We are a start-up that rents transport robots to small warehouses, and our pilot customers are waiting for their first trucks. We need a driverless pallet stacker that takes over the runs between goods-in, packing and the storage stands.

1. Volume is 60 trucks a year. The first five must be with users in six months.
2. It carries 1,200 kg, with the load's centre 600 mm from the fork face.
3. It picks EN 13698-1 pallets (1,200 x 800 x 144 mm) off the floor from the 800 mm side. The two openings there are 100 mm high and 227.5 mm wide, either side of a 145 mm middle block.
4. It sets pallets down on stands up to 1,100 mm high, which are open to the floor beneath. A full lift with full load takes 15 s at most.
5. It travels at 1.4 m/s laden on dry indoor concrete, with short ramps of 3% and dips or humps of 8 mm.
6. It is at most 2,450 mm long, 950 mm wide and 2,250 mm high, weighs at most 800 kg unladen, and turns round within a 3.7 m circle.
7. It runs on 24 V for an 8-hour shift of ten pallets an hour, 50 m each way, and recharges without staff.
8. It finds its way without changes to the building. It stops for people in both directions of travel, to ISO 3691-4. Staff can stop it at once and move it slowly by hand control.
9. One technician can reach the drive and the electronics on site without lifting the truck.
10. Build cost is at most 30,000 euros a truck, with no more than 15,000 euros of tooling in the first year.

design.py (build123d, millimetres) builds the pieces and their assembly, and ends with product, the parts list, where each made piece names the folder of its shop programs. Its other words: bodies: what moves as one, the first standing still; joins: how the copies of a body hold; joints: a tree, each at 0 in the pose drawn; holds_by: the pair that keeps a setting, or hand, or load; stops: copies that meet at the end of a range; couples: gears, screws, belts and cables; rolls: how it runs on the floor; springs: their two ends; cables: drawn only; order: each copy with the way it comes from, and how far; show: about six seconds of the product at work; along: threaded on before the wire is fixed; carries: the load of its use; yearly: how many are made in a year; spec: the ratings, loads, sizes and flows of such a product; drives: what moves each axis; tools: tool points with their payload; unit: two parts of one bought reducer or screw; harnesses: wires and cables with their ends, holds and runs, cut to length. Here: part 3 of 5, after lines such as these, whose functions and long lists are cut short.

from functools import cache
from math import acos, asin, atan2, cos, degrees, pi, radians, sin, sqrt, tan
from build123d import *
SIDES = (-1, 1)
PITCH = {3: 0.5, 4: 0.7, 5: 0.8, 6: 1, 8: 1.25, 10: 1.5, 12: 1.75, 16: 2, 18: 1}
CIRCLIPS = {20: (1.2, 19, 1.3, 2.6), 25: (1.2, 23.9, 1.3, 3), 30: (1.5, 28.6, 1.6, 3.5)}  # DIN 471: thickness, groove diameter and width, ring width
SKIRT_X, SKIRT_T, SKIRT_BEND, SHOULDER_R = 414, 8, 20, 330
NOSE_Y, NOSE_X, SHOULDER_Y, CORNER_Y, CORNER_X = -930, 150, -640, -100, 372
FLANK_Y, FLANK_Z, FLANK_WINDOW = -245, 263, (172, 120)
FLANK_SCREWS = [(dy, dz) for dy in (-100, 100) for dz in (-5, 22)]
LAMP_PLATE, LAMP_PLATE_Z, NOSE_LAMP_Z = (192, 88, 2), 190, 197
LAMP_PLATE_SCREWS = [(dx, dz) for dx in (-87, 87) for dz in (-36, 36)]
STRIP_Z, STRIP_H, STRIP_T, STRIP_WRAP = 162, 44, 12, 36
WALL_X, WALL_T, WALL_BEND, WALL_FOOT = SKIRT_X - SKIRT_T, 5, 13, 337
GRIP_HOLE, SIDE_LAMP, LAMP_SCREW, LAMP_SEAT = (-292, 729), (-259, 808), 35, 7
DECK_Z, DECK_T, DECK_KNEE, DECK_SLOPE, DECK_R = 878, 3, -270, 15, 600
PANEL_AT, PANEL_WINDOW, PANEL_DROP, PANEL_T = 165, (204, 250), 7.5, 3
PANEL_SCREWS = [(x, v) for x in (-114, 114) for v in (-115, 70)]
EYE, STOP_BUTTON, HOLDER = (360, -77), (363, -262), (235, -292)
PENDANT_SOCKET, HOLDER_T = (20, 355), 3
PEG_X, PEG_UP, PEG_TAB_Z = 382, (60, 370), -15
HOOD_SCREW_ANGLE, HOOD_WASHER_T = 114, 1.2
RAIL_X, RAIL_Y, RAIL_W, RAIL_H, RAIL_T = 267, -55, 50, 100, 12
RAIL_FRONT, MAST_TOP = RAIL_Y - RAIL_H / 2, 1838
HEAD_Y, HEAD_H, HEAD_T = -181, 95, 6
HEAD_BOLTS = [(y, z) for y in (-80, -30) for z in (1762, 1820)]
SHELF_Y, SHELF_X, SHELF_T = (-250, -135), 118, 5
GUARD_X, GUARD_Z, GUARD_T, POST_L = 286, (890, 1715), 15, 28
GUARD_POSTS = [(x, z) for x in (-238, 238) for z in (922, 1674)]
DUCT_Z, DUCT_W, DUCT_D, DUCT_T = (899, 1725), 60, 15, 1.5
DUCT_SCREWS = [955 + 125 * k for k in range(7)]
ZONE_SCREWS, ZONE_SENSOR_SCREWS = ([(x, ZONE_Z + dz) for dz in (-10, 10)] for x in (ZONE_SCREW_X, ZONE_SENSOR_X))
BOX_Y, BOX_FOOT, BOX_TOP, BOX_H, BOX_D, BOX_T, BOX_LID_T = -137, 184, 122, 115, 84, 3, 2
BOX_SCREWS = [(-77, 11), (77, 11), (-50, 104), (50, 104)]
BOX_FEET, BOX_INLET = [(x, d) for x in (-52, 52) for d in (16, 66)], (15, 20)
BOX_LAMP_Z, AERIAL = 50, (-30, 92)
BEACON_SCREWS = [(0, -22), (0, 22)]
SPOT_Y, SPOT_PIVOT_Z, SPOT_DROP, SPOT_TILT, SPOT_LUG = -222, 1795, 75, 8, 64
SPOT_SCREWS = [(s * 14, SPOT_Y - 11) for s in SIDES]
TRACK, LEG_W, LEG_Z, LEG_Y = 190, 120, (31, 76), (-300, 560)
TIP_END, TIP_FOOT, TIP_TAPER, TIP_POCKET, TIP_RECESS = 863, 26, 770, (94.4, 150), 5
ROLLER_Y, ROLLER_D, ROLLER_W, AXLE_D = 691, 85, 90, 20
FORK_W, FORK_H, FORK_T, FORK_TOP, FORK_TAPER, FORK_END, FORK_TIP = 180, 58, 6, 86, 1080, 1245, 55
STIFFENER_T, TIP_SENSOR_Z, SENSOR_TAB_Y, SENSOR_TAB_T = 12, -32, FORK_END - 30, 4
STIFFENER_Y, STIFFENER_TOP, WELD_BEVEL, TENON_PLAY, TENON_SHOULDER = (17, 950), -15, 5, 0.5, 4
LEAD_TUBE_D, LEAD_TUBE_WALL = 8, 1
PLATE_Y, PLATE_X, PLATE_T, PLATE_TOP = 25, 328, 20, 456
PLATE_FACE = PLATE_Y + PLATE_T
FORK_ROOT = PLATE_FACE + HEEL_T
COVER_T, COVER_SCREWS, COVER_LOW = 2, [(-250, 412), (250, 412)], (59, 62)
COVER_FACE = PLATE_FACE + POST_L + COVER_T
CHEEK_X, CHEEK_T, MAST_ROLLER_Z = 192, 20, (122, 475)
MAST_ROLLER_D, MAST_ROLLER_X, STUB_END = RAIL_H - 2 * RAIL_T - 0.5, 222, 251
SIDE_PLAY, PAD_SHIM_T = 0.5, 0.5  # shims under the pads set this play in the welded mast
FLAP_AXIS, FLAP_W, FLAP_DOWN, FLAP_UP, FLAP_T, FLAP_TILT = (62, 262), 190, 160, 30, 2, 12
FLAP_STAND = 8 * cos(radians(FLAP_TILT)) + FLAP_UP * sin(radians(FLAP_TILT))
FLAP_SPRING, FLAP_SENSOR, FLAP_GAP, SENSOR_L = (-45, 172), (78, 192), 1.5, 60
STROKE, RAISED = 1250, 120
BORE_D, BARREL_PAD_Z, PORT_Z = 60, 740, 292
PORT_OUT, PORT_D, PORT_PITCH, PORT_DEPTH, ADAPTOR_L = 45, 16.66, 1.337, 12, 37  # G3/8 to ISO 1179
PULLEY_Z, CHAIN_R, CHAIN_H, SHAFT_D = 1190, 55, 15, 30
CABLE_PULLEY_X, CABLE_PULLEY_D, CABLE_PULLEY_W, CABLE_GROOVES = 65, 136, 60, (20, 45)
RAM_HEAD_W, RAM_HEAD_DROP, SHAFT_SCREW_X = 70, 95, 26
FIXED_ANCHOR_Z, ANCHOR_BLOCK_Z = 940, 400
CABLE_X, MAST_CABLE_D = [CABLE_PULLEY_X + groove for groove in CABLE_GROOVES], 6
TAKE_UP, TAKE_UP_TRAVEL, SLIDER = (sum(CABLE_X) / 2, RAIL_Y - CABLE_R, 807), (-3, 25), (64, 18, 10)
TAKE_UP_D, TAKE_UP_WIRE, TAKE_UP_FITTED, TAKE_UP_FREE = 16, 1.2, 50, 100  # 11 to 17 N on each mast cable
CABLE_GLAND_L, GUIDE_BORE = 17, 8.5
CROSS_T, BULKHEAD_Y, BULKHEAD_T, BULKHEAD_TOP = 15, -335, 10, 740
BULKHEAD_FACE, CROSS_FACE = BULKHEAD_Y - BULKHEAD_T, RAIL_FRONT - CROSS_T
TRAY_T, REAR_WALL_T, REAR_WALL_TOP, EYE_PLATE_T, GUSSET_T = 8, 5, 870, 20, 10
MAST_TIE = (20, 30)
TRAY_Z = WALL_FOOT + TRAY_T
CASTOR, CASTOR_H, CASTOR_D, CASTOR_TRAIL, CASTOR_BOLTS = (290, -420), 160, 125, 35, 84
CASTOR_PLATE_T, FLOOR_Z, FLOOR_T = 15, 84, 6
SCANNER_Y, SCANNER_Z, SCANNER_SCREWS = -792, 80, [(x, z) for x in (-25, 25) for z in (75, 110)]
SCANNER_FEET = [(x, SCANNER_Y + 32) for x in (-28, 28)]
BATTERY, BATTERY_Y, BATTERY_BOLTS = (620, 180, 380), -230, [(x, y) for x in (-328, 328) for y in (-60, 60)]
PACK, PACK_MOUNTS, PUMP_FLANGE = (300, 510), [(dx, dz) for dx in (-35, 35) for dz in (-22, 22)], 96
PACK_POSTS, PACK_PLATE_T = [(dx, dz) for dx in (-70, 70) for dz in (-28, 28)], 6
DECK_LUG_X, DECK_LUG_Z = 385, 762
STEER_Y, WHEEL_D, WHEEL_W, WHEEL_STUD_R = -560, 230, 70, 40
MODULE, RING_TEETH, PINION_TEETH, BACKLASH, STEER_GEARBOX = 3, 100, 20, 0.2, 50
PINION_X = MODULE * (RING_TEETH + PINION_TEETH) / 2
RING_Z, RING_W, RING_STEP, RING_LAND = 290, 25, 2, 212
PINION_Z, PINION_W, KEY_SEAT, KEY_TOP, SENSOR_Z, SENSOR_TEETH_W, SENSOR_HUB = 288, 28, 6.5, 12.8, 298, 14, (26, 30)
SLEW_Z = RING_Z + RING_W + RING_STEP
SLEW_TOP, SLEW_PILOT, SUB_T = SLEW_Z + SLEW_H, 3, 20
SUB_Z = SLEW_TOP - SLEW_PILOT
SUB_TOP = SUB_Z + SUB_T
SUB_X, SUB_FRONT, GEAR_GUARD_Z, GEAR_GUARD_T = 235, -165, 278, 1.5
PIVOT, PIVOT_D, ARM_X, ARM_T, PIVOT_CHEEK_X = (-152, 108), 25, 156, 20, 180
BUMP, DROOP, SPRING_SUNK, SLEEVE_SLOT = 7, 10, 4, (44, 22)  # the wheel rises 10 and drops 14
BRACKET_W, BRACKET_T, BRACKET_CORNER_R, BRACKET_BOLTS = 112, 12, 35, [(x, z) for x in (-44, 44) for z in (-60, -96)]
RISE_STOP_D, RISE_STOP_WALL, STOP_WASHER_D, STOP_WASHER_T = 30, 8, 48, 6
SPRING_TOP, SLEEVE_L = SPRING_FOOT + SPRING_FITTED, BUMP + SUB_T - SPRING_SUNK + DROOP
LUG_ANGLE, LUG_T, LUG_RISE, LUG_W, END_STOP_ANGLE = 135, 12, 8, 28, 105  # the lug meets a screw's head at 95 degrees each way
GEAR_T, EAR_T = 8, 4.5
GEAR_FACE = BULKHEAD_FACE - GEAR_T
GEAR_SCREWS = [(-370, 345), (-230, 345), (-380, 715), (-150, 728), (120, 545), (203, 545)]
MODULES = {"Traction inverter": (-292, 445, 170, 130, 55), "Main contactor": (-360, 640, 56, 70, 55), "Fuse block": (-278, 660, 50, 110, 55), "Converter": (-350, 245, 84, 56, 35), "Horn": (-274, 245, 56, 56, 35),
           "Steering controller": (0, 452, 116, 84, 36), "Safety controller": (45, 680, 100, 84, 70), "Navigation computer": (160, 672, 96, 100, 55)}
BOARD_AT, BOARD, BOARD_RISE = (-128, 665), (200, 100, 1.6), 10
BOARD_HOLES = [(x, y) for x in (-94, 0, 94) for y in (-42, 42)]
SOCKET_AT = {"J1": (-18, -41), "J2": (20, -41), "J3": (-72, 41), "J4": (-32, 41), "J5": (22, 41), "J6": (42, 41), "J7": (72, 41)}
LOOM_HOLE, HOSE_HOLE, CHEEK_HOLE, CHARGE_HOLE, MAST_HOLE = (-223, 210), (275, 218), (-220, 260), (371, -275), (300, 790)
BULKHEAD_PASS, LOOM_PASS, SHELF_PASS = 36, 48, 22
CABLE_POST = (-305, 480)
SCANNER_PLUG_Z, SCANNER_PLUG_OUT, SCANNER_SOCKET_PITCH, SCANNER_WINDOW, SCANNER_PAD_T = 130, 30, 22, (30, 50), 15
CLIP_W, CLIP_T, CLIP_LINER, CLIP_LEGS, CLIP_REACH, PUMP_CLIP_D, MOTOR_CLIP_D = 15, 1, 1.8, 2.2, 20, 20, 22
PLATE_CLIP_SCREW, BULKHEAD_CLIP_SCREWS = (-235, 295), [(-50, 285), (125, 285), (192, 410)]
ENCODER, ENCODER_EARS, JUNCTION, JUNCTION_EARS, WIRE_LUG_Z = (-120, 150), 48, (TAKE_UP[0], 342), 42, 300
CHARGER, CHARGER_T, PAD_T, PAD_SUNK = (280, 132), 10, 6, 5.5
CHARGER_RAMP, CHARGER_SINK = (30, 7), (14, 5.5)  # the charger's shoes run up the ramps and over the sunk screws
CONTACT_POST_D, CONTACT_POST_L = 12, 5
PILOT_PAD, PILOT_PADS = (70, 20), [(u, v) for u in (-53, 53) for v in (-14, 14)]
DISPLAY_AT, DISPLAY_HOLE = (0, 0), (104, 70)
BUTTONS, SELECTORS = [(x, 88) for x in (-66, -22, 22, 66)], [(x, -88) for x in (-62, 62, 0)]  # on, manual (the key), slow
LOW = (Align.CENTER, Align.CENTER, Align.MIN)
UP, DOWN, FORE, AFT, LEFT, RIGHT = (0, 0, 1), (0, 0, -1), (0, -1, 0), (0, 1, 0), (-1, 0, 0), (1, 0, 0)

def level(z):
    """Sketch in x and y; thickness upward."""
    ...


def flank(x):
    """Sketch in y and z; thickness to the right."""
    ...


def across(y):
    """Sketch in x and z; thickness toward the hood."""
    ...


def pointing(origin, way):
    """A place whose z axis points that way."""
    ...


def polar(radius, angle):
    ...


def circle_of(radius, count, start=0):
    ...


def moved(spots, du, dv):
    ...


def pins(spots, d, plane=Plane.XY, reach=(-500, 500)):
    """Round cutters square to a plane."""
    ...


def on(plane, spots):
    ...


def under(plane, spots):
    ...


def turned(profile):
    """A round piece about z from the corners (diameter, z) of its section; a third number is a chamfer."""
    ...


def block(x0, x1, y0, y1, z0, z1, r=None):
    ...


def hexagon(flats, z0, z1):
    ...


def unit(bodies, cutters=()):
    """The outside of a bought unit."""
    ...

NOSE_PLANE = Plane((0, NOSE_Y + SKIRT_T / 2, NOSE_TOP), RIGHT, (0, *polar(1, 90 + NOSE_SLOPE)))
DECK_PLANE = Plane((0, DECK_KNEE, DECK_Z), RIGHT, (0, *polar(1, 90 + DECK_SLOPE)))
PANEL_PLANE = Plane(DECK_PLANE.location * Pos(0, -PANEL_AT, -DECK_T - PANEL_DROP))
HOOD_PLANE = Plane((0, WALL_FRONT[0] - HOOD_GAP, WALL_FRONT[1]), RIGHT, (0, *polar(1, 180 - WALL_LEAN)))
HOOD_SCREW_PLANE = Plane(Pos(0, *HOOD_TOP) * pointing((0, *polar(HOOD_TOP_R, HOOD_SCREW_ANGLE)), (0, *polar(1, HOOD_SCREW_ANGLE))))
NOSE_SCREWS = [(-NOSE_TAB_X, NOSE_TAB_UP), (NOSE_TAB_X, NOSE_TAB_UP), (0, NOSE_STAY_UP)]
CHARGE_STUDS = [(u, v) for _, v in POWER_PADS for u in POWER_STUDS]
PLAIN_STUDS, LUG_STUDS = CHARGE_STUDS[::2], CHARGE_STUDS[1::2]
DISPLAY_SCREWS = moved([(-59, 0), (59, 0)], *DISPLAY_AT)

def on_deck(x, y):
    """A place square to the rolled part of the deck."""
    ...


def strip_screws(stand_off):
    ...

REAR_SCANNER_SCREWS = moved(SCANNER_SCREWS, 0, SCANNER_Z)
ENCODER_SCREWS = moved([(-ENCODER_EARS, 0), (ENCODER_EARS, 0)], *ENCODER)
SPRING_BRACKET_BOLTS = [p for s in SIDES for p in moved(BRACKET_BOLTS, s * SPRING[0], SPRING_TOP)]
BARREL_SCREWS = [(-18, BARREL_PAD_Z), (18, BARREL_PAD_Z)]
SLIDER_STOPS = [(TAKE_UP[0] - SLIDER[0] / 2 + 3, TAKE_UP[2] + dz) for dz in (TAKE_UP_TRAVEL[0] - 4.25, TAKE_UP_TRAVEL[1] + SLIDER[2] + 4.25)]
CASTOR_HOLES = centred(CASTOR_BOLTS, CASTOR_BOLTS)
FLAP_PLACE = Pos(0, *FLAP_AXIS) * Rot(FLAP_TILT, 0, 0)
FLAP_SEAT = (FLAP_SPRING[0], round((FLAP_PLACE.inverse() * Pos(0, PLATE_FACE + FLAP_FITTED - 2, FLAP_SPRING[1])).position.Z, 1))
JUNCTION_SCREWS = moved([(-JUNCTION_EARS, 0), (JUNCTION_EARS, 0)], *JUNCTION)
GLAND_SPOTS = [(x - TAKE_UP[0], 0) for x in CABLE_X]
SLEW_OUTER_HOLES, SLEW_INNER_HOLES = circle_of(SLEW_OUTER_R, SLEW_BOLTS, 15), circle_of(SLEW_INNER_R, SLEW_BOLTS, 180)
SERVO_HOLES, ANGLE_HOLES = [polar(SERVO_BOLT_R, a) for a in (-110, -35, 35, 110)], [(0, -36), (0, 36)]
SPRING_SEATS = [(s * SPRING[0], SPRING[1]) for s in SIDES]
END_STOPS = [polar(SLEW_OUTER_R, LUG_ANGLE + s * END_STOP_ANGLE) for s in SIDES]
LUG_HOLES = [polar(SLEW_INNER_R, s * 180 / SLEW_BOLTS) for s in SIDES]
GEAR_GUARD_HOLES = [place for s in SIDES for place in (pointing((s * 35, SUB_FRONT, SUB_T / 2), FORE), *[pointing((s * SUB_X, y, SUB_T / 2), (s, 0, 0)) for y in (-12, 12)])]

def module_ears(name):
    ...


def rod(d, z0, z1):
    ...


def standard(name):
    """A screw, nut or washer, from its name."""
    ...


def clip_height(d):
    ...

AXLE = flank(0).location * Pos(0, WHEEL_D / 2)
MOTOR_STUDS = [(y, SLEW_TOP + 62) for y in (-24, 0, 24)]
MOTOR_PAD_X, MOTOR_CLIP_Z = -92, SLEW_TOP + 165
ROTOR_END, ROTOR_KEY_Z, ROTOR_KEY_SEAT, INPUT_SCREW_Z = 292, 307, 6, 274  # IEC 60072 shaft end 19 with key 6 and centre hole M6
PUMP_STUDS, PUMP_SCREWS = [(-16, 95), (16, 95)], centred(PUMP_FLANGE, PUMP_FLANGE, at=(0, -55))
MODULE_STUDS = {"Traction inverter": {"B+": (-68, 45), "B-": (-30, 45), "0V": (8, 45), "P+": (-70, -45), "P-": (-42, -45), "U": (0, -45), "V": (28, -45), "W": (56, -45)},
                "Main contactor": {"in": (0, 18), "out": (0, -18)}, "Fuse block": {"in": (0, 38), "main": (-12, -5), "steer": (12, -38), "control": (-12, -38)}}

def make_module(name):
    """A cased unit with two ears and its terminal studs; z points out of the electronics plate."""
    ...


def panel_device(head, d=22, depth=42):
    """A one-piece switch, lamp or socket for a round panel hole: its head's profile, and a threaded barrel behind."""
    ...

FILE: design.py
def make_beacon():
    return unit([panel_device([(66, 0), (66, 10), (60, 12), (58, 26), (48, 38), (30, 45), (12, 47)], depth=20)], pins(BEACON_SCREWS, 4, reach=(0, 9)))


def make_aerial():
    return panel_device([(20, 0), (20, 6), (12, 8), (12, 30), (9, 110)], 16, 16)


def make_pendant_socket():
    return panel_device([(20, 0), (20, 3), (12, 3), (12, 10)], 16, 16)


def make_display():
    w, h = DISPLAY_HOLE
    return unit([block(-65, 65, -44, 44, 0, 8, 4), block(0.5 - w / 2, w / 2 - 0.5, 0.5 - h / 2, h / 2 - 0.5, -28, 0, 3)], [*pins(DISPLAY_SCREWS, 4, reach=(0, 6.5)), block(-48, 48, -28, 28, 7, 8)])


def make_pendant():
    with BuildPart() as pendant:
        Box(64, 106, 68, align=LOW)
        fillet(pendant.edges().filter_by(Axis.Z) + pendant.edges().group_by(Axis.Z)[-1], 12)
        fillet(pendant.edges().group_by(Axis.Z)[0], 3)
        add(Pos(0, 10, 68) * turned([(0, 0), (44, 0), (36, 12), (16, 24), (11, 40), (15, 52), (10, 60), (0, 60)]))
        add(pins([(-16, 22)], 15, Plane.XZ, (48, 72)))
        add(pins([(-14, -32), (14, -32)], 13, reach=(66, 71)))
    return pendant.part


def make_tie_mount():
    return unit([block(-10, 10, -10, 10, 0, 2, 2), block(-6, 6, -5, 5, 2, 6)], [block(-6, 6, -3, 3, 2, 4)])


def make_board_spacer():
    return unit([hexagon(5.5, 0, BOARD_RISE), rod(3, -6, 0)], [rod(3, 3, BOARD_RISE)])


# ---------------------------------------------------------------- where each copy goes

DRIVE, LIFTED = Pos(0, STEER_Y, 0), Pos(0, 0, RAISED)
RAM = Pos(0, RAIL_Y, PULLEY_Z + RAISED / 2)
SERVO, ANGLE = DRIVE * Pos(PINION_X, 0, 0), DRIVE * Pos(-PINION_X, 0, 0)
MESH = Rot(0, 0, 180 / PINION_TEETH)
BOX = Plane(across(BOX_Y).location * Pos(0, MAST_TOP + SHELF_T))
SPOT = Pos(0, SPOT_Y, SPOT_PIVOT_Z) * Rot(SPOT_TILT, 0, 0)
CHARGE, BLANK = Plane((SKIRT_X, FLANK_Y, FLANK_Z), AFT, RIGHT), Plane((-SKIRT_X, FLANK_Y, FLANK_Z), FORE, LEFT)
POWER_PACK = Pos(PACK[0], BULKHEAD_FACE - POST_L - PACK_PLATE_T, PACK[1])
HOLDER_PLACE = on_deck(*HOLDER).location
SOCKET_PLACE = DECK_PLANE.location * Pos(PENDANT_SOCKET[0], -PENDANT_SOCKET[1])
BOARD_PLANE = Plane(across(GEAR_FACE - BOARD_RISE).location * Pos(*BOARD_AT))
FLIP = Rot(180, 0, 0)
AXLES = [pointing((s * TRACK, ROLLER_Y, ROLLER_D / 2), (s, 0, 0)) for s in SIDES]
STUBS = [LIFTED * pointing((0, RAIL_Y, z), (s, 0, 0)) for s in SIDES for z in MAST_ROLLER_Z]
PIVOTS = [pointing((0, *PIVOT), (s, 0, 0)) for s in SIDES]
CASTORS = [Pos(s * CASTOR[0], CASTOR[1]) for s in SIDES]
FORKS = [LIFTED * Pos(s * TRACK, 0, FORK_TOP) for s in SIDES]
PEGS = [HOOD_PLANE.location * Pos(s * PEG_X, up) * Rot(0, 0, 90 - 90 * s) for s in SIDES for up in PEG_UP]
SCANNERS = [Pos(0, SCANNER_Y, SCANNER_Z), Pos(0, RAIL_FRONT + SCANNER_PAD_T, SCANNER_Z) * Rot(0, 0, 180)]
SIDE_LAMPS = [pointing((s * WALL_X, *SIDE_LAMP), (s, 0, 0)) for s in SIDES]
NOSE_LAMP = pointing((0, NOSE_Y - LAMP_PLATE[2], NOSE_LAMP_Z), FORE)
TAIL_LAMP = BOX.location * Pos(0, BOX_LAMP_Z) * FLIP
STOPS = [on_deck(s * STOP_BUTTON[0], STOP_BUTTON[1]).location for s in SIDES]
BEACON = Pos(0, BOX_Y - BOX_D / 2, MAST_TOP + SHELF_T + BOX_H)
TIP_SENSORS = [fork * pointing((0, FORK_END - 10, TIP_SENSOR_Z), AFT) for fork in FORKS]
LEAD_TUBES = [fork * pointing((s * (FORK_T + STIFFENER_T - (FORK_W + LEAD_TUBE_D) / 2), 0, STIFFENER_TOP + LEAD_TUBE_D / 2), AFT) for s, fork in zip(SIDES, FORKS)]
STEERING_LUG = DRIVE * Rot(0, 0, LUG_ANGLE) * Pos(0, 0, SLEW_TOP + 12 + LUG_RISE)
SLIDER_PLACE = Pos(*TAKE_UP)
TAKE_UP_FOOT, TAKE_UP_TOP = (SLIDER_PLACE * Pos(0, 0, SLIDER[2] + dz) for dz in (0, TAKE_UP_FITTED))
PUMP_CLIPS = [Plane((x, y, z), toward, FORE).location * Pos(-CLIP_REACH, 0)
              for (x, z), y, toward in zip([*BULKHEAD_CLIP_SCREWS, PLATE_CLIP_SCREW], [BULKHEAD_FACE] * 3 + [GEAR_FACE], (DOWN, DOWN, LEFT, DOWN))]
MOTOR_CLIPS = [Plane((MOTOR_PAD_X, STEER_Y, MOTOR_CLIP_Z), AFT, LEFT).location, Plane((CABLE_POST[0], STEER_Y, CABLE_POST[1]), AFT, RIGHT).location]


def out(places, distance):
    """The same places, further along their own z."""
    return [place * Pos(0, 0, distance) for place in places]


def behind(places, distance):
    return [place * Pos(0, 0, -distance) * FLIP for place in places]


def both_ends(places, distance):
    return [place * turn * Pos(0, 0, distance) for place in places for turn in (Rot(), FLIP)]


def pair(x, t):
    """A plate from x outward, on the left and on the right."""
    return [flank(-x - t).location, flank(x).location]


def lamp_screws(lamps):
    return [lamp * Pos(s * LAMP_SCREW, 0, LAMP_SEAT) for lamp in lamps for s in SIDES]


AT = {
    "Skirt filler": pair(WALL_X, SKIRT_T),
    "Leg": [pointing((s * TRACK, LEG_Y[0], sum(LEG_Z) / 2), AFT) for s in SIDES],
    "Castor plate": [CASTORS[0] * Pos(0, 0, CASTOR_H + CASTOR_PLATE_T) * Rot(0, 180, 0), CASTORS[1] * Pos(0, 0, CASTOR_H)],
    "Eye plate": [Pos(0, 0, DECK_Z - DECK_T) * Rot(0, 180, 0), Pos(0, 0, DECK_Z - DECK_T - EYE_PLATE_T)],
    "Post": [*on(across(RAIL_FRONT), GUARD_POSTS), *[LIFTED * p for p in under(across(PLATE_FACE), COVER_SCREWS)], *on(across(BULKHEAD_FACE), moved(PACK_POSTS, *PACK))],
    "Fork heel": [LIFTED * across(PLATE_FACE).location * Rot(0, 180, 0), LIFTED * across(FORK_ROOT).location],
    "Roller axle": AXLES,
    "Roller bearing outer": both_ends(AXLES, ROLLER_W / 2 - 14),
    "Axle circlip": both_ends(AXLES, LEG_W / 2 - TIP_RECESS + 0.15),
    "Pivot bush": out(PIVOTS, ARM_X + ARM_T),
    "Pivot pin": out(PIVOTS, ARM_X - 0.5),
    "Pivot circlip": out(PIVOTS, PIVOT_CHEEK_X + ARM_T + 0.15),
    "Roller stub": out(STUBS, CHEEK_X + CHEEK_T),
    "Mast bearing outer": out(STUBS, MAST_ROLLER_X),
    "Stub circlip": out(STUBS, MAST_ROLLER_X + 23.95),
    "Pad shim": out(STUBS, STUB_END),
    "Side pad": out(STUBS, STUB_END + PAD_SHIM_T),
    "Stop washer": [*under(level(SUB_Z - DROOP), SPRING_SEATS), *under(level(SPRING_TOP), SPRING_SEATS)],
    "Lug spacer": under(Plane(STEERING_LUG), LUG_HOLES),
    "Cable gland": under(Plane(SLIDER_PLACE), GLAND_SPOTS),
    "Contact post": on(CHARGE, LUG_STUDS),
    "Lug washer": under(CHARGE.offset(-CONTACT_POST_L - 1.6), LUG_STUDS),
    "Hood washer": [HOOD_SCREW_PLANE.location],
    "Flap sensor": [LIFTED * pointing((FLAP_SENSOR[0], FLAP_AXIS[0] + FLAP_STAND - FLAP_GAP, FLAP_SENSOR[1]), AFT)],
    "Tip sensor": TIP_SENSORS,
    "Sensor nut": [*both_ends([LIFTED * pointing((FLAP_SENSOR[0], PLATE_Y + PLATE_T / 2, FLAP_SENSOR[1]), AFT)], PLATE_T / 2),
                   *both_ends([fork * pointing((0, SENSOR_TAB_Y - SENSOR_TAB_T / 2, TIP_SENSOR_Z), AFT) for fork in FORKS], SENSOR_TAB_T / 2)],
    "Bulkhead grommet": on(across(BULKHEAD_Y), [LOOM_HOLE, HOSE_HOLE]),
    "Tray grommet": on(level(WALL_FOOT), [CHARGE_HOLE]),
    "Wall grommet": on(across(RAIL_FRONT), [MAST_HOLE]),
    "Shelf grommet": on(level(MAST_TOP), [(BOX_INLET[0], BOX_Y - BOX_INLET[1])]),
    "Board spacer": on(BOARD_PLANE.offset(-BOARD_RISE), BOARD_HOLES),
    "Side lamp": SIDE_LAMPS,
    "Stop button": STOPS,
    "Push button": on(PANEL_PLANE, BUTTONS),
    "Selector": on(PANEL_PLANE, SELECTORS[::2]),
    "Key switch": on(PANEL_PLANE, SELECTORS[1:2]),
    "Panel nut": [*behind(on(PANEL_PLANE, BUTTONS + SELECTORS), PANEL_T), *behind(STOPS, DECK_T + 0.15)],
    "Socket nut": [*behind([SOCKET_PLACE], DECK_T), *on(BOX.offset(BOX_T), [AERIAL])],
    "Eye bolt": [Pos(s * EYE[0], EYE[1], DECK_Z) * Rot(0, 0, turn) for s, turn in zip(SIDES, (100, 10))],
    "Chain anchor": [Pos(0, RAIL_Y - CHAIN_R, FIXED_ANCHOR_Z + PLATE_T), LIFTED * Pos(0, RAIL_Y + CHAIN_R, ANCHOR_BLOCK_Z + PLATE_T)],
    "Hood peg": PEGS,
}

# Screws and nuts: the standard part, and the faces that they bear on. Metal threads without a lock nut or spring washer get medium threadlocker.
FASTENERS = {
    "Castor screw": ("ISO4762 M10x25", [c * Pos(u, v, CASTOR_H + CASTOR_PLATE_T) for c in CASTORS for u, v in CASTOR_HOLES]),
    "Slew screw": ("ISO4762 M10x40", [DRIVE * p for p in under(level(SLEW_Z + 11), SLEW_OUTER_HOLES)]),
    "Motor screw": ("ISO4762 M10x90", [DRIVE * p for p in on(level(SLEW_TOP + 12), SLEW_INNER_HOLES[1:-2])]),  # the first hole lies under the terminals, the last two under the steering lug
    "Steering lug screw": ("ISO4762 M10x110", on(Plane(STEERING_LUG).offset(LUG_T), LUG_HOLES)),
    "End stop screw": ("ISO4762 M12x16", [DRIVE * p for p in on(level(SUB_TOP), END_STOPS)]),
    "Input pinion screw": ("ISO4762 M6x30", [DRIVE * Pos(0, 0, INPUT_SCREW_Z) * FLIP]),
    "Wheel nut": ("ISO10511 M12", [DRIVE * AXLE * p for p in under(level(-4), circle_of(WHEEL_STUD_R, 5))]),
    "Servo screw": ("ISO4762 M8x25", [SERVO * p for p in on(level(SUB_TOP + 8), SERVO_HOLES)]),
    "Angle encoder screw": ("ISO4762 M5x12", [ANGLE * p for p in on(level(SUB_TOP + 4), ANGLE_HOLES)]),
    "Pinion set screw": ("ISO4026 M4x8", [ANGLE * MESH * pointing((-12.5, 0, SENSOR_Z + SENSOR_HUB[1] - 6), LEFT)]),
    "Gear guard screw": ("ISO7380 M5x10", [DRIVE * Pos(0, 0, SUB_Z) * p for p in out(GEAR_GUARD_HOLES, GEAR_GUARD_T)]),

    "Bracket screw": ("ISO4762 M10x25", on(across(BULKHEAD_FACE - BRACKET_T), SPRING_BRACKET_BOLTS)),
    "Stop bolt": ("ISO4017 M12x240", on(level(SPRING_TOP + BRACKET_T), SPRING_SEATS)),
    "Stop nut": ("ISO10511 M12", under(level(SUB_Z - DROOP - STOP_WASHER_T), SPRING_SEATS)),
    "Barrel screw": ("ISO7380 M8x35", on(across(RAIL_FRONT - REAR_WALL_T - MAST_TIE[0]), BARREL_SCREWS)),
    "Anchor nut": ("ISO10511 M16", behind(AT["Chain anchor"], PLATE_T)),
    "Anchor lock nut": ("ISO4035 M16", AT["Chain anchor"]),
    "Ram set screw": ("ISO4026 M8x16", [RAM * pointing((SHAFT_SCREW_X, SHAFT_D / 2 + 15.99, 0), AFT), RAM * pointing((0, 28.48, 15 - RAM_HEAD_DROP), AFT)]),
    "Keeper screw": ("ISO4762 M8x16", [RAM * pointing((CABLE_PULLEY_X + CABLE_PULLEY_W + 3.5, 0, 0), RIGHT)]),
    "Head screw": ("ISO7380 M10x16", [pointing((s * (RAIL_X + HEAD_T), y, z), (s, 0, 0)) for s in SIDES for y, z in HEAD_BOLTS]),
    "Guard washer": ("ISO7089 M8", on(across(RAIL_FRONT - POST_L - GUARD_T), GUARD_POSTS)),
    "Guard screw": ("ISO7380 M8x30", on(across(RAIL_FRONT - POST_L - GUARD_T - 1.6), GUARD_POSTS)),
    "Duct screw": ("ISO7380 M4x25", on(flank(RAIL_X + DUCT_D), [(RAIL_Y, z) for z in DUCT_SCREWS])),
    "Zone bracket screw": ("ISO4762 M5x12", on(across(RAIL_FRONT - 3), ZONE_SCREWS)),
    "Zone sensor screw": ("ISO7380 M4x10", on(across(RAIL_FRONT - 3), ZONE_SENSOR_SCREWS)),
    "Housing screw": ("TAPPING 4.2x16", under(level(MAST_TOP), [(x, BOX_Y - d) for x, d in BOX_FEET])),
    "Lid screw": ("TAPPING 4.2x13", on(BOX.offset(BOX_D), BOX_SCREWS)),
    "Beacon screw": ("ISO7380 M4x10", [BEACON * p for p in under(level(-BOX_T), BEACON_SCREWS)]),
    "Tail lamp screw": ("TAPPING 4.2x19", lamp_screws([TAIL_LAMP])),
    "Spot bracket screw": ("ISO7380 M5x8", under(level(MAST_TOP - 3), SPOT_SCREWS)),
    "Spot screw": ("ISO7380 M8x16", both_ends([SPOT * pointing((0, 0, 0), RIGHT)], SPOT_LUG / 2 + 3)),
    "Lamp screw": ("ISO7380 M4x12", lamp_screws(SIDE_LAMPS)),
    "Nose lamp screw": ("ISO7380 M4x16", lamp_screws([NOSE_LAMP])),
    "Nose lamp nut": ("ISO10511 M4", behind(lamp_screws([NOSE_LAMP]), LAMP_SEAT + LAMP_PLATE[2])),
    "Lamp plate screw": ("ISO7380 M4x10", on(across(NOSE_Y - LAMP_PLATE[2]), moved(LAMP_PLATE_SCREWS, 0, LAMP_PLATE_Z))),
    "Nose cover screw": ("ISO10642 M4x8", on(NOSE_PLANE, NOSE_SCREWS)),
    "Strip screw": ("ISO10642 M6x20", strip_screws(STRIP_T)),
    "Blanking screw": ("ISO10642 M6x12", on(BLANK.offset(5), FLANK_SCREWS)),
    "Charging block washer": ("ISO7089 M6", on(CHARGE.offset(CHARGER_T - CHARGER_SINK[1]), FLANK_SCREWS)),
    "Charging block screw": ("ISO7380 M6x12", on(CHARGE.offset(CHARGER_T - CHARGER_SINK[1] + 1.6), FLANK_SCREWS)),
    "Contact screw": ("ISO10642 M6x30", on(CHARGE.offset(CHARGER_T - PAD_SUNK + PAD_T), CHARGE_STUDS)),
    "Contact nut": ("ISO4032 M6", under(CHARGE, PLAIN_STUDS)),
    "Lug nut": ("ISO4032 M6", out(AT["Lug washer"], 1.5)),
    "Pilot screw": ("ISO10642 M4x25", on(CHARGE.offset(CHARGER_T - PAD_SUNK + PAD_T), PILOT_PADS)),
    "Pilot nut": ("ISO4032 M4", under(CHARGE, PILOT_PADS)),
    "Pilot lug nut": ("ISO10511 M4", under(CHARGE.offset(-3.2 - 1), PILOT_PADS)),
    "Scanner foot screw": ("ISO7380 M6x10", on(level(FLOOR_Z + FLOOR_T + 4), SCANNER_FEET)),
    "Front scanner screw": ("ISO4762 M5x12", under(across(SCANNER_Y + 4), REAR_SCANNER_SCREWS)),
    "Rear scanner screw": ("ISO4762 M5x40", on(across(CROSS_FACE), REAR_SCANNER_SCREWS)),
    "Height encoder screw": ("ISO4762 M5x12", under(across(RAIL_FRONT + 4), ENCODER_SCREWS)),
    "Pump motor screw": ("ISO4762 M6x20", [POWER_PACK * p for p in on(level(48), PUMP_SCREWS)]),
    "Manifold screw": ("ISO4762 M8x20", under(across(BULKHEAD_FACE - POST_L), moved(PACK_MOUNTS, *PACK))),
    "Pack screw": ("ISO4762 M8x20", [POWER_PACK * p for p in on(across(0), PACK_POSTS)]),
    "Battery screw": ("ISO4762 M8x12", on(level(TRAY_Z + 4), moved(BATTERY_BOLTS, 0, BATTERY_Y))),
    "Plate screw": ("ISO4762 M6x16", on(across(GEAR_FACE), GEAR_SCREWS)),
    "Module screw": ("ISO4762 M5x12", on(across(GEAR_FACE - EAR_T), [ear for name in MODULES for ear in module_ears(name)])),
    "Board screw": ("ISO4762 M3x6", on(BOARD_PLANE.offset(BOARD[2]), BOARD_HOLES)),
    "Deck screw": ("ISO4762 M8x12", on(across(BULKHEAD_FACE - 3), [(s * DECK_LUG_X, DECK_LUG_Z) for s in SIDES])),
    "Panel screw": ("ISO4762 M5x10", under(PANEL_PLANE.offset(-PANEL_T), PANEL_SCREWS)),
    "Display screw": ("ISO7380 M4x8", under(PANEL_PLANE.offset(-PANEL_T), DISPLAY_SCREWS)),
    "Cover screw": ("ISO7380 M8x16", [LIFTED * p for p in under(across(COVER_FACE), COVER_SCREWS)]),
    "Cover side screw": ("ISO7380 M6x12", both_ends([LIFTED * pointing((0, *COVER_LOW), RIGHT)], PLATE_X + COVER_T)),
    "Junction screw": ("ISO4762 M5x10", [LIFTED * p for p in on(across(PLATE_Y - 4), JUNCTION_SCREWS)]),
    "Tensioner washer": ("ISO7089 M8", [TAKE_UP_TOP]),
    "Tensioner screw": ("ISO4762 M8x130", out([TAKE_UP_TOP], 1.6)),
    "Tensioner nut": ("ISO4035 M8", [Pos(*TAKE_UP[:2], BARREL_PAD_Z + MAST_TIE[1] / 2)]),
    "Slider stop screw": ("ISO4762 M5x6", on(across(RAIL_FRONT - REAR_WALL_T), SLIDER_STOPS)),
    "Clip screw": ("ISO4762 M6x10", [clip * Pos(CLIP_REACH, 0, CLIP_LEGS) for clip in PUMP_CLIPS]),
    "Motor clip screw": ("ISO4762 M6x12", [clip * Pos(CLIP_REACH, 0, CLIP_LEGS) for clip in MOTOR_CLIPS]),
    "Hood screw": ("ISO7380 M5x12", out(AT["Hood washer"], HOOD_WASHER_T)),
    "Spring seat screw": ("ISO4762 M5x12", [LIFTED * p for p in under(across(PLATE_FACE), [FLAP_SPRING])]),
    "Flap pivot screw": ("ISO4762 M6x12", both_ends([LIFTED * pointing((0, *FLAP_AXIS), RIGHT)], FLAP_W / 2 - 2 * FLAP_T)),
    "Flap seat screw": ("ISO7380 M5x8", [LIFTED * FLAP_PLACE * p for p in under(across(FLAP_STAND + FLAP_T), [FLAP_SEAT])]),
    "Flap seat nut": ("ISO4032 M5", [LIFTED * FLAP_PLACE * p for p in on(across(FLAP_STAND), [FLAP_SEAT])]),
}
AT |= {name: places for name, (_, places) in FASTENERS.items()}


def fasteners(name):
    return [place * standard(FASTENERS[name][0]) for place in AT[name]]


def copies(piece, places):
    return [place * piece for place in places]


def module(name):
    return across(GEAR_FACE).location * Pos(*MODULES[name][:2]) * make_module(name)


# ---------------------------------------------------------------- materials and bought units

S235, S355, DC01, C45, POM = "mild steel S235", "structural steel S355", "steel DC01", "steel C45", "acetal (POM)"
YELLOW, BLUE = "#f5c414 paint", "#28308f plastic"
STOCK = {name: (material, finish) for material, finish, names in [
    (S235, YELLOW, "Right skirt, Left skirt, Skirt filler, Right wall, Left wall, Rear wall, Mast tie, Nose tab, Nose ledge, Peg tab, Deck, Deck lug, Panel boss, Mast head, Shelf, Post, Guard bar, Fork nose, Sensor tab, Wire lug, Cover block, Flap block, Cable post, Hood catch, Lead tube"),
    (S355, YELLOW, "Leg, Leg tip, Cross plate, Bulkhead, Pivot cheek, Battery tray, Castor plate, Eye plate, Cylinder foot, Foot gusset, Left rail, Right rail, Carriage plate, Fork, Fork heel, Fork stiffener, Roller cheek, Anchor block, Scanner pad, Pendant holder"),
    (DC01, YELLOW, "Cable duct, Carriage cover"),
    (DC01, "#3c464b paint", "Pallet flap"),
    (S235, "#6f7585 paint", "Nose cover, Blanking plate"),
    (S235, "black paint", "Nose floor, Scanner bracket, Spot bracket, Zone bracket, Cable keeper, Pack plate"),
    (DC01, "black paint", "Left gear guard, Right gear guard"),
    (S355, "black paint", "Subframe plate, Subframe arm, Spring bracket, Steering lug"),
    (S355, "steel", "Roller stub"),
    (C45, "blackened steel", "Ram head, Cross shaft, Chain pulley, Roller axle, Pivot pin"),
    (S355, "zinc steel", "Rise stop, Stop sleeve, Stop washer"),
    ("alloy steel 42CrMo4", "blackened steel", "Mast roller, Ring gear, Steering pinion"),  # cut from quenched and tempered stock, 30 HRC
    ("spring steel", "red paint", "Drive spring"),
    ("stainless steel 304", "stainless steel", "Lamp plate, Flap spring, Tensioner spring"),
    ("aluminium 5052-H32", "black paint", "Control panel, Signal lid"),
    ("aluminium 5052-H32", "aluminium", "Electronics plate"),
    ("copper", "copper", "Power contact, Pilot contact, Contact post"),
    ("bakelite", "black plastic", "Charging block"),  # phenolic laminate
    (POM, "black plastic", "Rub strip"),
    (POM, "white plastic", "Cable pulley, Guide roller, Side pad, Sensor pinion, Cable slider"),
    ("foam", "black rubber", "Panel seal, Tongue seal"),
    ("ABS", BLUE, "Hood, Hood block"),
    ("PC", "clear", "Guard"),
    ("PA12", "#2c2c33 plastic", "Signal housing"),
    ("FR4", "green plastic", "IO board"),
    (S355, YELLOW, "Heel gusset"),
] for name in names.split(", ")}


def thread(d, start, end, male=False, pitch=None):
    return {"male": male, "d": d, "pitch": pitch or PITCH[d], "from": list(start), "to": list(end)}


def bought(name, grams, finish, material="steel", threads=()):
    return {"bought": name, "grams": grams, "finish": finish, "material": material, **({"threads": list(threads)} if threads else {})}


def barrel_thread(d):
    return [thread(d, (0, 0, 0), (0, 0, -14), True, 1.5)]


def circlip(size):
    return bought("shaft circlip DIN 471 {} x {}, groove {} x {}".format(size, *CIRCLIPS[size]), {20: 1.3, 25: 1.9, 30: 3.3}[size], "blackened spring steel", "spring steel") | {"flexible": True}


def grommet(hole, t):
    return bought(f"rubber edge grommet for a {hole} mm hole, {t} mm plate", round(hole * (t + 9) / 100), "black rubber", "rubber")


def p_clip(name, d, grams):
    title = f"rubber-lined steel cable clamp {d} x {CLIP_W} with a long foot, for M6"
    return {name: bought(title, grams, "zinc steel"), f"{name} liner": bought(title, 3, "black rubber", "rubber")}


GEARBOX = "helical-bevel wheel gearbox 22:1, 500 N m, 1000 kg wheel load"
MOTOR = "AC traction motor 24 V 1.5 kW 80 A 3000 rpm, with spring-applied brake 12 N m and two-channel safety encoder"
GEARMOTOR = "brushless servo motor 24 V 300 W 3000 rpm with encoder and planetary gearbox 50:1"
SLEW = "bolted crossed roller bearing 160 x 295 x 35, through holes, sealed, static 173 kN"
DRIVE_WHEEL = "polyurethane drive wheel 230 x 70, five holes, 1000 kg"
SWIVEL = "twin-wheel swivel castor 125 polyurethane, top plate 110 x 110, 600 kg"
CYLINDER = "single-acting hydraulic cylinder 60/45 x 625 with hose-burst valve, G3/8, 180 bar"
PUMP = "hydraulic power unit with DC motor 24 V 2.2 kW, gear pump 9 l/min, relief 120 bar, check and lowering valves, 3 l of oil"
SCANNER = "safety laser scanner 270 degrees, protective field 5.5 m, with 16 switched field sets and Ethernet output of its range data, 24 V 8 W"
ANGLE_ENCODER = "multiturn absolute encoder 58 mm, CANopen Safety, 24 V"
WARNING_SPOT = "twin LED warning spot 24 V 10 W"
MAST_BEARING, SHEAVE_BEARING = "double-row ball bearing 3206-2RS, 30 x 62 x 23.8", "sheave roller bearing SL04 5006, 30 x 55 x 34"
KEY = "parallel key DIN6885 A 6 x 6 x 20, steel C45"
BOUGHT = {
    "Gear case": bought(GEARBOX, 15500, "dark grey paint", "cast iron", [thread(10, (x, y, RING_Z), (x, y, RING_Z - 20)) for x, y in SLEW_INNER_HOLES]),
    "Gear cover": bought(GEARBOX, 1700, "dark grey paint", "cast iron"),
    "Input pinion": bought(GEARBOX, 340, "steel"),
    "Layshaft": bought(GEARBOX, 2200, "steel"),
    "Layshaft bearing": bought(GEARBOX, 130, "steel"),
    "Wheel shaft": bought(GEARBOX, 3900, "steel", threads=[thread(12, (x, y, -20), (x, y, 0), True) for x, y in circle_of(WHEEL_STUD_R, 5)]),
    "Taper roller bearing": bought(GEARBOX, 230, "steel"),
    "Shaft seal": bought(GEARBOX, 20, "black rubber", "rubber NBR"),
    "Motor housing": bought(MOTOR, 3600, "aluminium", "aluminium", [thread(6, (MOTOR_PAD_X, CLIP_REACH, MOTOR_CLIP_Z), (MOTOR_PAD_X + 14, CLIP_REACH, MOTOR_CLIP_Z))]),
    "Motor stator": bought(MOTOR, 8000, "copper"),
    "Motor rotor": bought(MOTOR, 4500, "steel", threads=[thread(6, (0, 0, ROTOR_END), (0, 0, ROTOR_END + 16))]),
    "Motor bearing": bought(MOTOR, 130, "steel"),
    "Brake body": bought(MOTOR, 2350, "zinc steel"),
    "Brake disc": bought(MOTOR, 255, "black plastic"),
    "Motor encoder": bought(MOTOR, 150, "black plastic", "aluminium"),
    "Slew outer ring": bought(SLEW, 6550, "steel"),
    "Slew inner ring": bought(SLEW, 4850, "steel"),
    "Drive tyre": bought(DRIVE_WHEEL, 1100, "#8a5a2a plastic", "polyurethane"),
    "Drive rim": bought(DRIVE_WHEEL, 5000, "dark grey paint", "cast iron"),
    "Servo housing": bought(GEARMOTOR, 3400, "black paint"),
    "Servo output": bought(GEARMOTOR, 1100, "steel"),
    "Servo rotor": bought(GEARMOTOR, 700, "steel"),
    "Pinion key": bought(KEY, 5, "steel"), "Motor key": bought(KEY, 5, "steel"),
    "Angle encoder": bought(ANGLE_ENCODER, 380, "aluminium", "aluminium"),
    "Angle shaft": bought(ANGLE_ENCODER, 60, "steel"),
    "Pivot bush": bought("flanged sintered bush 25 x 32 x 20, flange 39 x 3.5", 50, "bronze", "sintered bronze"),
    "Axle circlip": circlip(20), "Pinion circlip": circlip(20), "Guide circlip": circlip(20), "Pivot circlip": circlip(25), "Stub circlip": circlip(30),
    "Load roller": bought("polyurethane load roller 85 x 90 on a steel hub, seats 47 x 14, 900 kg", 1400, "#5a4030 plastic"),
    "Roller spacer": bought("support ring DIN988 S 20 x 28 x 2", 5, "steel"),
    "Pad shim": bought("shim ring DIN988 13 x 19 x 0.5", 0.6, "steel"),
    "Roller bearing outer": {"bought": "BEARING 6204"}, "Roller bearing inner": {"bought": "BEARING 6204"},
    "Castor top": bought(SWIVEL, 1200, "zinc steel", threads=[thread(10, (x, y, CASTOR_H), (x, y, CASTOR_H - 10)) for x, y in CASTOR_HOLES]),
    "Castor fork": bought(SWIVEL, 1200, "zinc steel"),
    "Castor wheel": bought(SWIVEL, 1100, "#3a3028 plastic", "cast iron"),
    "Mast bearing outer": bought(MAST_BEARING, 190, "steel"), "Mast bearing inner": bought(MAST_BEARING, 100, "steel"),
    "Sheave bearing outer": bought(SHEAVE_BEARING, 210, "steel"), "Sheave bearing inner": bought(SHEAVE_BEARING, 140, "steel"),
    "Cylinder barrel": bought(CYLINDER, 9500, "black paint", threads=[thread(8, (x, RAIL_FRONT - RAIL_Y, z), (x, RAIL_FRONT - RAIL_Y + 14, z)) for x, z in BARREL_SCREWS]
                              + [thread(PORT_D, (0, -PORT_OUT, PORT_Z), (0, PORT_DEPTH + 2 - PORT_OUT, PORT_Z), pitch=PORT_PITCH)]),
    "Port adaptor": bought("long straight hydraulic adaptor G3/8 to 12L with its seal, 315 bar", 95, "zinc steel", threads=[thread(PORT_D, (0, 0, 0), (0, 0, -PORT_DEPTH), True, PORT_PITCH)]),
    "Cylinder rod": bought(CYLINDER, 10600, "chrome"),
    "Piston seal": bought(CYLINDER, 10, "black rubber", "rubber NBR"),
    "Rod wiper": bought(CYLINDER, 8, "black rubber", "rubber NBR"),
    "Chain anchor": bought("anchor bolt M16 with pin, for leaf chain BL544", 180, "zinc steel", threads=[thread(16, (0, 0, -50), (0, 0, 20), True)]),
    "Pack manifold": bought(PUMP, 7400, "aluminium", "aluminium", [thread(8, (x, 0, z), (x, -24, z)) for x, z in PACK_MOUNTS] + [thread(6, (x, y, 40), (x, y, 25)) for x, y in PUMP_SCREWS]),
    "Pack motor": bought(PUMP, 10500, "black paint"),
    "Battery": bought("LiFePO4 battery 24 V 173 Ah in a steel case, with BMS protection, fuse, thermistors, key input and charge contactor", 70000, "dark grey paint"),
    "Traction inverter": bought("AC traction inverter 24 V 200 A with pump chopper 200 A, low-side brake and valve outputs, passive loop-through of brake feed and encoder, and safe torque off, CANopen", 1700, "black plastic", "aluminium"),
    "Main contactor": bought("DC contactor 24 V 200 A with mirror contact", 450, "black plastic", "PA6-GF30"),
    "Fuse block": bought("fuse block 32 V with links 150 A, 20 A and 10 A", 250, "red plastic", "PA6-GF30"),
    "Converter": bought("DC/DC converter 24 V to 24 V 200 W, common negative, current-limited", 400, "aluminium", "aluminium"),
    "Horn": bought("warning sounder 24 V 5 W", 150, "black plastic", "ABS"),
    "Steering controller": bought("servo controller 24 V 40 A with safe torque off, CANopen", 600, "black plastic", "aluminium"),
    "Safety controller": bought("safety controller 24 V 8 W with speed monitor, 2 A safety outputs, CANopen Safety and Ethernet gateway", 550, "yellow plastic", "PC"),
    "Navigation computer": bought("navigation computer 24 V 20 W with WLAN, three Ethernet ports and CAN", 1000, "#3060a8 paint", "aluminium"),
    "Board spacer": bought("hexagon standoff M3 x 10, male and female", 2, "brass", "brass", [thread(3, (0, 0, 0), (0, 0, -6), True), thread(3, (0, 0, BOARD_RISE), (0, 0, 3))]),
    "Scanner body": bought(SCANNER, 950, "#e8b818 paint", "aluminium", [thread(5, (x, 0, z), (x, -12, z)) for x, z in SCANNER_SCREWS]),
    "Scanner head": bought(SCANNER, 250, "black plastic", "PC"),
    "Height encoder": bought("draw-wire absolute encoder 1500 mm, CANopen Safety, 24 V", 600, "black plastic", "aluminium"),
    "Junction box": bought("passive sensor junction box, three M8 ports and two pre-wired cables in glands, 24 V", 130, "black plastic", "PA6-GF30"),
    "Cable gland": bought("cable gland M12 x 1.5 for 3 to 6.5 mm", 4, "grey plastic", "PA6", [thread(12, (0, 0, 0), (0, 0, -8), True, 1.5)]),
    "Flap sensor": bought("inductive sensor M18 x 1, 8 mm, 24 V", 50, "chrome", "brass", [thread(18, (0, 0, 0), (0, 0, 3 - SENSOR_L), True)]),
    "Tip sensor": bought("photoelectric sensor M18 x 1, 300 mm, 24 V", 45, "black plastic", "brass", [thread(18, (0, 0, 0), (0, 0, 3 - SENSOR_L), True)]),
    "Sensor nut": bought("panel nut M18 x 1", 5, "chrome", "brass", [thread(18, (0, 0, 0), (0, 0, 4))]),
    "Zone sensor": bought("flat inductive sensor 18 x 50 x 8, 24 V", 30, "grey plastic", "zinc", [thread(4, (0, v, 8), (0, v, 0)) for v in (-10, 10)]),
    "Side lamp": bought("oval LED indicator lamp, amber, 24 V 2 W", 50, "#e07a14 plastic", "PC"),
    "Nose lamp": bought("oval LED marker lamp, white, 24 V 2 W", 50, "white plastic", "PC"),
    "Tail lamp": bought("oval LED marker lamp, red, 24 V 2 W", 50, "red plastic", "PC"),
    "Spot body": bought(WARNING_SPOT, 650, "#20243c paint", "aluminium", [thread(8, (s * SPOT_LUG / 2, 0, 0), (s * 10, 0, 0)) for s in SIDES]),
    "Spot lens": bought(WARNING_SPOT, 35, "white plastic", "PC"),
    "Beacon": bought("LED dome beacon 66 mm, two M4 inserts, 24 V 3 W", 70, "white plastic", "PC", [thread(4, (x, y, 0), (x, y, 9)) for x, y in BEACON_SCREWS]),
    "Aerial": bought("WLAN rod aerial, M16 bulkhead, SMA", 30, "black plastic", "brass", barrel_thread(16)),
    "Stop button": bought("compact emergency stop button 22 mm, 38 mm head, 2 NC, 24 V", 45, "#c0281e plastic", "PA6", barrel_thread(22)),
    "Push button": bought("compact push button 22 mm, 2 NO, 24 V", 25, "#b8bcc0 plastic", "PA6", barrel_thread(22)),
    "Selector": bought("compact selector switch 22 mm, two positions, 2 NO, 24 V", 30, "black plastic", "PA6", barrel_thread(22)),
    "Key switch": bought("compact key switch 22 mm with its key, two positions, 3 NO, 24 V", 45, "black plastic", "PA6", barrel_thread(22)),
    "Panel nut": bought("panel nut M22 x 1.5", 3, "grey plastic", "PA6", [thread(22, (0, 0, 0), (0, 0, 4), pitch=1.5)]),
    "Socket nut": bought("panel nut M16 x 1.5", 5, "chrome", "brass", [thread(16, (0, 0, 0), (0, 0, 4), pitch=1.5)]),
    "Display": bought("panel display 4.3 inch, CAN, 24 V 4 W", 280, "#9fb4d8 plastic", "PC", [thread(4, (x, y, 0), (x, y, 6.5)) for x, y in DISPLAY_SCREWS]),
    "Pendant socket": bought("M12 panel socket, 8 pins, M16 thread", 20, "chrome", "brass", barrel_thread(16)),
    "Pendant": bought("hand pendant with CAN joystick and hard-wired two-channel enabling buttons, 24 V", 380, "black plastic", "ABS"),
    "Eye bolt": bought("eye bolt DIN580 M16, 700 kg, steel C15E, zinc-plated", 273, "zinc steel", threads=[thread(16, (0, 0, -27), (0, 0, 0), True)]),
    "Hood peg": bought("snap-in cover peg M6", 15, "zinc steel", threads=[thread(6, (0, 0, 2), (0, 0, 16), True)]),
    "Peg grommet": bought("rubber snap socket for an 8 mm cover peg, 12 mm hole, 3 mm panel", 1, "black rubber", "rubber"),
    "Bulkhead grommet": grommet(BULKHEAD_PASS, BULKHEAD_T), "Tray grommet": grommet(LOOM_PASS, TRAY_T), "Wall grommet": grommet(LOOM_PASS, REAR_WALL_T), "Shelf grommet": grommet(SHELF_PASS, SHELF_T),
    "Duct spacer": bought("spacer sleeve 4.3 x 8 x 13.5", 4, "zinc steel"),
    "Lug spacer": bought("spacer sleeve 10.5 x 20 x 8", 14, "zinc steel"),
    "Lug washer": bought("conical spring washer DIN6796 6.4 x 14 x 1.5", 1.4, "zinc steel", "spring steel"),
    "Hood washer": bought("large washer ISO7093 5.3 x 15 x 1.2", 1.5, "blackened steel"),
    **p_clip("Pump clip", PUMP_CLIP_D, 13), **p_clip("Motor clip", MOTOR_CLIP_D, 14),
    "Tie mount": bought("bonded cable tie mount 20 x 20", 2, "black plastic", "PA6"),
} | {name: {"bought": part, "finish": "zinc steel"} for name, (part, _) in FASTENERS.items()}


# ---------------------------------------------------------------- wiring

MOUNTS, MOUNT_H = [], 6
PANEL_UP, DECK_UP = tuple(PANEL_PLANE.y_dir), tuple(DECK_PLANE.z_dir)
PANEL_DOWN, DECK_DOWN = tuple(-PANEL_PLANE.y_dir), tuple(-DECK_PLANE.z_dir)
TRUNK_Z, LANE_X, CROSSING_Z, BATTERY_TOP = 568, -192, 305, TRAY_Z + BATTERY[2]
CAN = [("CANH", "yellow"), ("CANL", "green")]
SUPPLY = [("+24V", "red"), ("GND", "blue")]
# Pins of the standard M8 and M12 sockets in the order +24 V, 0 V, signals: sensors to IEC 60947-5-2, CANopen to CiA 303-1
SENSOR_PINS, CANOPEN_PINS = (1, 3, 4, 2, *range(5, 13)), (2, 3, 4, 5)


def end(copy, by, at, way, row=None, **words):
    return {"on": copy if "-" in copy else f"{copy}-1", "by": by, "at": list(at), "out": list(way), **({"row": list(row)} if row else {}), **words}


def socket(ref):
    return {"board": "IO board-1", "ref": ref, "out": UP if SOCKET_AT[ref][1] > 0 else DOWN, "keyed": "by its label and the length of its branch"}


def stud(name, terminal, way):
    (x, z, _, _, d), (u, v) = MODULES[name], MODULE_STUDS[name][terminal]
    return end(name, "ring M6", (x + u, GEAR_FACE - d, z + v), way, FORE)


def port(name, by, way, u, v):
    """A socket on a unit's front (v up from its middle), or on its top or underside (v out from the plate)."""
    x, z, _, h, d = MODULES[name]
    return end(name, by, (x + u, GEAR_FACE - d, z + v) if way == FORE else (x + u, GEAR_FACE - v, z + way[2] * h / 2), way, RIGHT, keyed="coded housing")


def tie(host, at, normal, along, d):
    """A tie mount bonded to a face, and the hold of a bundle of diameter d on it."""
    MOUNTS.append((host if "-" in host else f"{host}-1", Plane(at, Vector(along).cross(Vector(normal)), normal).location))
    return {"tie": f"Tie mount-{len(MOUNTS)}", "at": list(Vector(at) + Vector(normal) * (MOUNT_H + d / 2)), "along": list(along)}


def clipped(copy, place, d):
    """The hold of a bundle in a screwed P-clip."""
    return {"by": copy, "at": list((place * Pos(0, 0, clip_height(d))).position), "along": list(Plane(place).y_dir)}


def breakout(at, along):
    return {"at": list(at), "along": list(along)}


def covered(cover, *via):
    return {"via": list(via), "cover": cover}


def wires(start, finish, nets, size="0.5 mm2", amps=0.1):
    """Wires on pins in turn, from the two that are named."""
    pin = lambda text, k: f"{text.split('.')[0]}.{int(text.split('.')[1]) + k}"
    return [[net, pin(start, k), pin(finish, k), f"{size} {colour}", amps] for k, (net, colour) in enumerate(nets)]


def cable(kind, d, start, finish, nets, first=1, far=range(1, 13)):
    """Its cores go to pins in turn from the first at its start, and to the far pins at its finish."""
    colours = "brown blue black white grey pink yellow green red violet orange beige".split()
    return {"kind": kind, "d": d, "from": start, "to": finish, "cores": [[net, str(first + k), str(far[k]), colours[k], 0.3] for k, net in enumerate(nets.split())]}


def data_pair(start, finish, nets="CANH CANL", kind="2x0.25 twisted-pair cable", d=4.2):
    (start, first), (finish, far) = start.split("."), finish.split(".")
    return cable(kind, d, start, finish, nets, int(first), (int(far), int(far) + 1))


def scanner_ends(name, k, **words):
    return {f"{name} {what}": end(f"Scanner body-{k}", plug, (SCANNERS[k - 1] * Pos(0, SCANNER_PLUG_OUT, SCANNER_PLUG_Z + s * SCANNER_SOCKET_PITCH / 2)).position, Plane(SCANNERS[k - 1]).y_dir, **words)
            for s, what, plug in ((-1, "scanner", "M12 12"), (1, "data", "M12 4"))}


def scanner_cables(name, first):
    """Supply, both stop outputs and four pairs of field inputs go to the safety controller; the D-coded socket gives the computer the range data."""
    signals = " ".join(f"{name.upper()}_{net}" for net in "OSSD1 OSSD2 A1 A2 B1 B2 C1 C2 D1 D2".split())
    return [cable("12x0.14 screened cable", 6.3, "fields", f"{name} scanner", f"SCAN+ SCAN- {signals}", first, SENSOR_PINS), {"kind": "Cat6", "d": 5.5, "from": f"{name} scans", "to": f"{name} data"}]


def harness(name, after, ends, holds, runs, wires=(), cables=()):
    return {"name": name, **({"after": after} if after else {}), "ends": ends, "holds": holds, "runs": runs, "wires": sum(wires, []), "cables": list(cables)}


def heavy(net, start, finish, colour, amps):  # amps are rms over the duty; a full lift draws 130 A for 13 s through battery, link and pump leads
    return wires(f"{start}.1" if "." not in start else start, f"{finish}.1", [(net, colour)], "35 mm2 flex", amps)


def on_panel(x, v, depth):
    return list(PANEL_PLANE.from_local_coords((x, v, -depth)))


def on_skirt(y, z):
    """A point inside the left skirt's slant, its normal, and its run."""
    run = Vector(NOSE_X - SKIRT_X, SHOULDER_Y - NOSE_Y).normalized()
    normal = Vector(run.Y, -run.X)
    return Vector(-NOSE_X, NOSE_Y, z) + run * ((y - NOSE_Y) / run.Y) + normal * SKIRT_T, normal, run


def contact_stud(u, v, size, way, copy):
    return end(copy, f"ring M{size}", CHARGE.from_local_coords((u, v, -CONTACT_POST_L if size == 6 else -3.2)), way, LEFT, after="Pilot nut-1")


def mast_cable(name, k, ref, length, nets):
    """The fixed end of one of the junction box's two cables, from its gland in the sprung slider to the IO board."""
    x, gland = CABLE_X[k - 1], end(f"Cable gland-{k}", "lead", GLAND_MOUTHS[k - 1], DOWN)
    run = ["io", length, [BOARD_AT[0] + SOCKET_AT[ref][0] + 10, -330, 762], [x - 20, -215, 750], [x, -160, 750], "gland"]
    return harness(name, WIRED, {"io": socket(ref) | {"fitted_in_place": True}, "gland": gland}, {}, [run], cables=[cable(f"{MAST_CABLE_COLOURS[k - 1]} 4x0.34 chain cable", MAST_CABLE_D, "io", "gland", nets)])


def over_pulley(x, r, fixed_z, moving_z, fixed="frame"):
    """Up from the fixed end, over a pulley on the ram head, and down to the carriage: this length never changes."""
    wrap = [["ram", list(RAM.position + (x, *polar(r, a))), [0, *polar(1, a - 90)]] for a in (180, 135, 90, 45, 0)]
    return [[fixed, [x, RAIL_Y - r, fixed_z], UP], *wrap, ["carriage", [x, RAIL_Y + r, moving_z + RAISED], DOWN]]


def tip_lead(k, s, way_up, box):
    x, _, z = LEAD_TUBES[k - 1].position
    holds = {"tip": tie(f"Fork-{k}", (x + s * 14, STIFFENER_Y[1] + 70, FORK_TOP - FORK_T + RAISED), DOWN, AFT, 4), "back": tie("Carriage plate", (x + s * 12, PLATE_Y, 150 + RAISED), FORE, UP, 4)}
    sensor = end(f"Tip sensor-{k}", "lead", (TIP_SENSORS[k - 1] * Pos(0, 0, -SENSOR_L)).position, FORE)
    runs = [["sensor", 180, "tip"], ["tip", 1110, *[[x, y, z] for y in STIFFENER_Y[::-1]], [x, -6, z + 22], "back"], ["back", *way_up, "box"]]
    return harness(f"Tip sensor lead {k}", "Junction screw-1", {"sensor": sensor, "box": box | {"fitted_in_place": True}}, holds, runs, cables=[cable("3x0.25 cable", 4, "sensor", "box", "+24V GND TIP", far=SENSOR_PINS)])


WIRED, CLOSED = "Battery screw-1", "Deck screw-1"
BOX_UNDER, BOX_MIDDLE = JUNCTION[1] - 40 + RAISED, PLATE_Y - 14
DUCT_X, DUCT_Y = RAIL_X + 6.5, RAIL_Y - 16
GLAND_MOUTHS, MAST_CABLE_COLOURS = [place.position for place in out(AT["Cable gland"], CABLE_GLAND_L)], ("green", "orange")
SOLDER_CUPS = {str(k + 1): list((SOCKET_PLACE * Pos(*polar(3 if k < 7 else 0, k * 360 / 7), -16)).position) for k in range(8)}
KEY_TERMINALS = {str(k + 1): on_panel(SELECTORS[1][0] + 5 * (k // 2 - 1), SELECTORS[1][1] + 10, 38 - 7 * (k % 2)) for k in range(6)}

HARNESSES = [
    harness("Battery leads", WIRED,
            {"battery": end("Battery", "SB175", (-275, BATTERY_Y + 48, BATTERY_TOP + 25), FORE, RIGHT), "fuse": stud("Fuse block", "in", UP), "minus": stud("Traction inverter", "B-", UP)},
            {"fork": breakout((-285, -340, 765), FORE)},
            [covered("ties", "battery", 109, "fork"), ["fork", 109, "fuse"], ["fork", 340, [-318, -412, 735], [-322, -425, 655], "minus"]],
            [heavy("B+", "battery.1", "fuse", "red", 85), heavy("B-", "battery.2", "minus", "black", 85)]),
    harness("Fuse link", WIRED, {"fuse": stud("Fuse block", "main", LEFT), "contactor": stud("Main contactor", "in", RIGHT)}, {}, [["fuse", 49, "contactor"]], [heavy("FUSED", "fuse", "contactor", "red", 85)]),
    harness("Contactor link", WIRED, {"contactor": stud("Main contactor", "out", DOWN), "inverter": stud("Traction inverter", "B+", UP)}, {}, [["contactor", 114, "inverter"]], [heavy("SWITCHED", "contactor", "inverter", "red", 85)]),
    harness("Pump leads", "Clip screw-1",
            {**{name: stud("Traction inverter", terminal, DOWN) | {"after": WIRED} for name, terminal in (("plus", "P+"), ("minus", "P-"))},
             **{name: end("Pack motor", "ring M8", (POWER_PACK * Pos(-70, y - 55, z)).position, DOWN, LEFT, after=WIRED) for name, (y, z) in zip(("a1", "a2"), PUMP_STUDS)}},
            {f"t{k}": clipped(f"Pump clip liner-{k}", place, PUMP_CLIP_D) | {"after": f"Clip screw-{k}"} for k, place in enumerate(PUMP_CLIPS, 1)},
            [["plus", 180, "t4"], ["minus", 155, "t4"], covered("ties", "t4", 187, "t1", 176, "t2", 158, "t3"), ["t3", 220, "a1"], ["t3", 205, "a2"]],
            [heavy("P+", "plus", "a1", "red", 40), heavy("P-", "minus", "a2", "black", 40)]),

    harness("Traction motor loom", WIRED,
            {**{phase: stud("Traction inverter", phase, DOWN) for phase in "UVW"}, "feedback": port("Traction inverter", "Deutsch 8", FORE, 14, -10),
             **{f"motor {phase}": end("Motor housing", "ring M6", (MOTOR_PAD_X, STEER_Y + y, z), UP, LEFT) for phase, (y, z) in zip("UVW", MOTOR_STUDS)},
             "motor": end("Motor housing", "Deutsch 8", (-61, STEER_Y - 61, SLEW_TOP + 34), UP, (*polar(1, -45), 0))},
            {name: clipped(f"Motor clip liner-{k + 1}", MOTOR_CLIPS[k], MOTOR_CLIP_D) for k, name in enumerate(("pad", "post"))},
            [*[[f"motor {phase}", length, "pad"] for phase, length in zip("UVW", (100, 96, 100))], ["motor", 140, "pad"],
             covered("spiral", "pad", 500, [-115, STEER_Y, 630], [-200, STEER_Y, 700], [-285, STEER_Y, 620], "post"),
             *[["post", length, phase] for phase, length in zip("UVW", (265, 270, 280))], ["post", 155, "feedback"]],
            [*[wires(f"{phase}.1", f"motor {phase}.1", [(phase, "orange")], "25 mm2 silicone", 80) for phase in "UVW"], wires("feedback.1", "motor.1", [("BRAKE+", "red"), ("BRAKE-", "black")], "0.5 mm2 flex", 1.3)],
            [cable("6x0.34 screened twisted-pair robot cable", 6.5, "feedback", "motor", "ENC+ ENC- ENC_A ENC_B TEMP+ TEMP-", 3, range(3, 9))]),
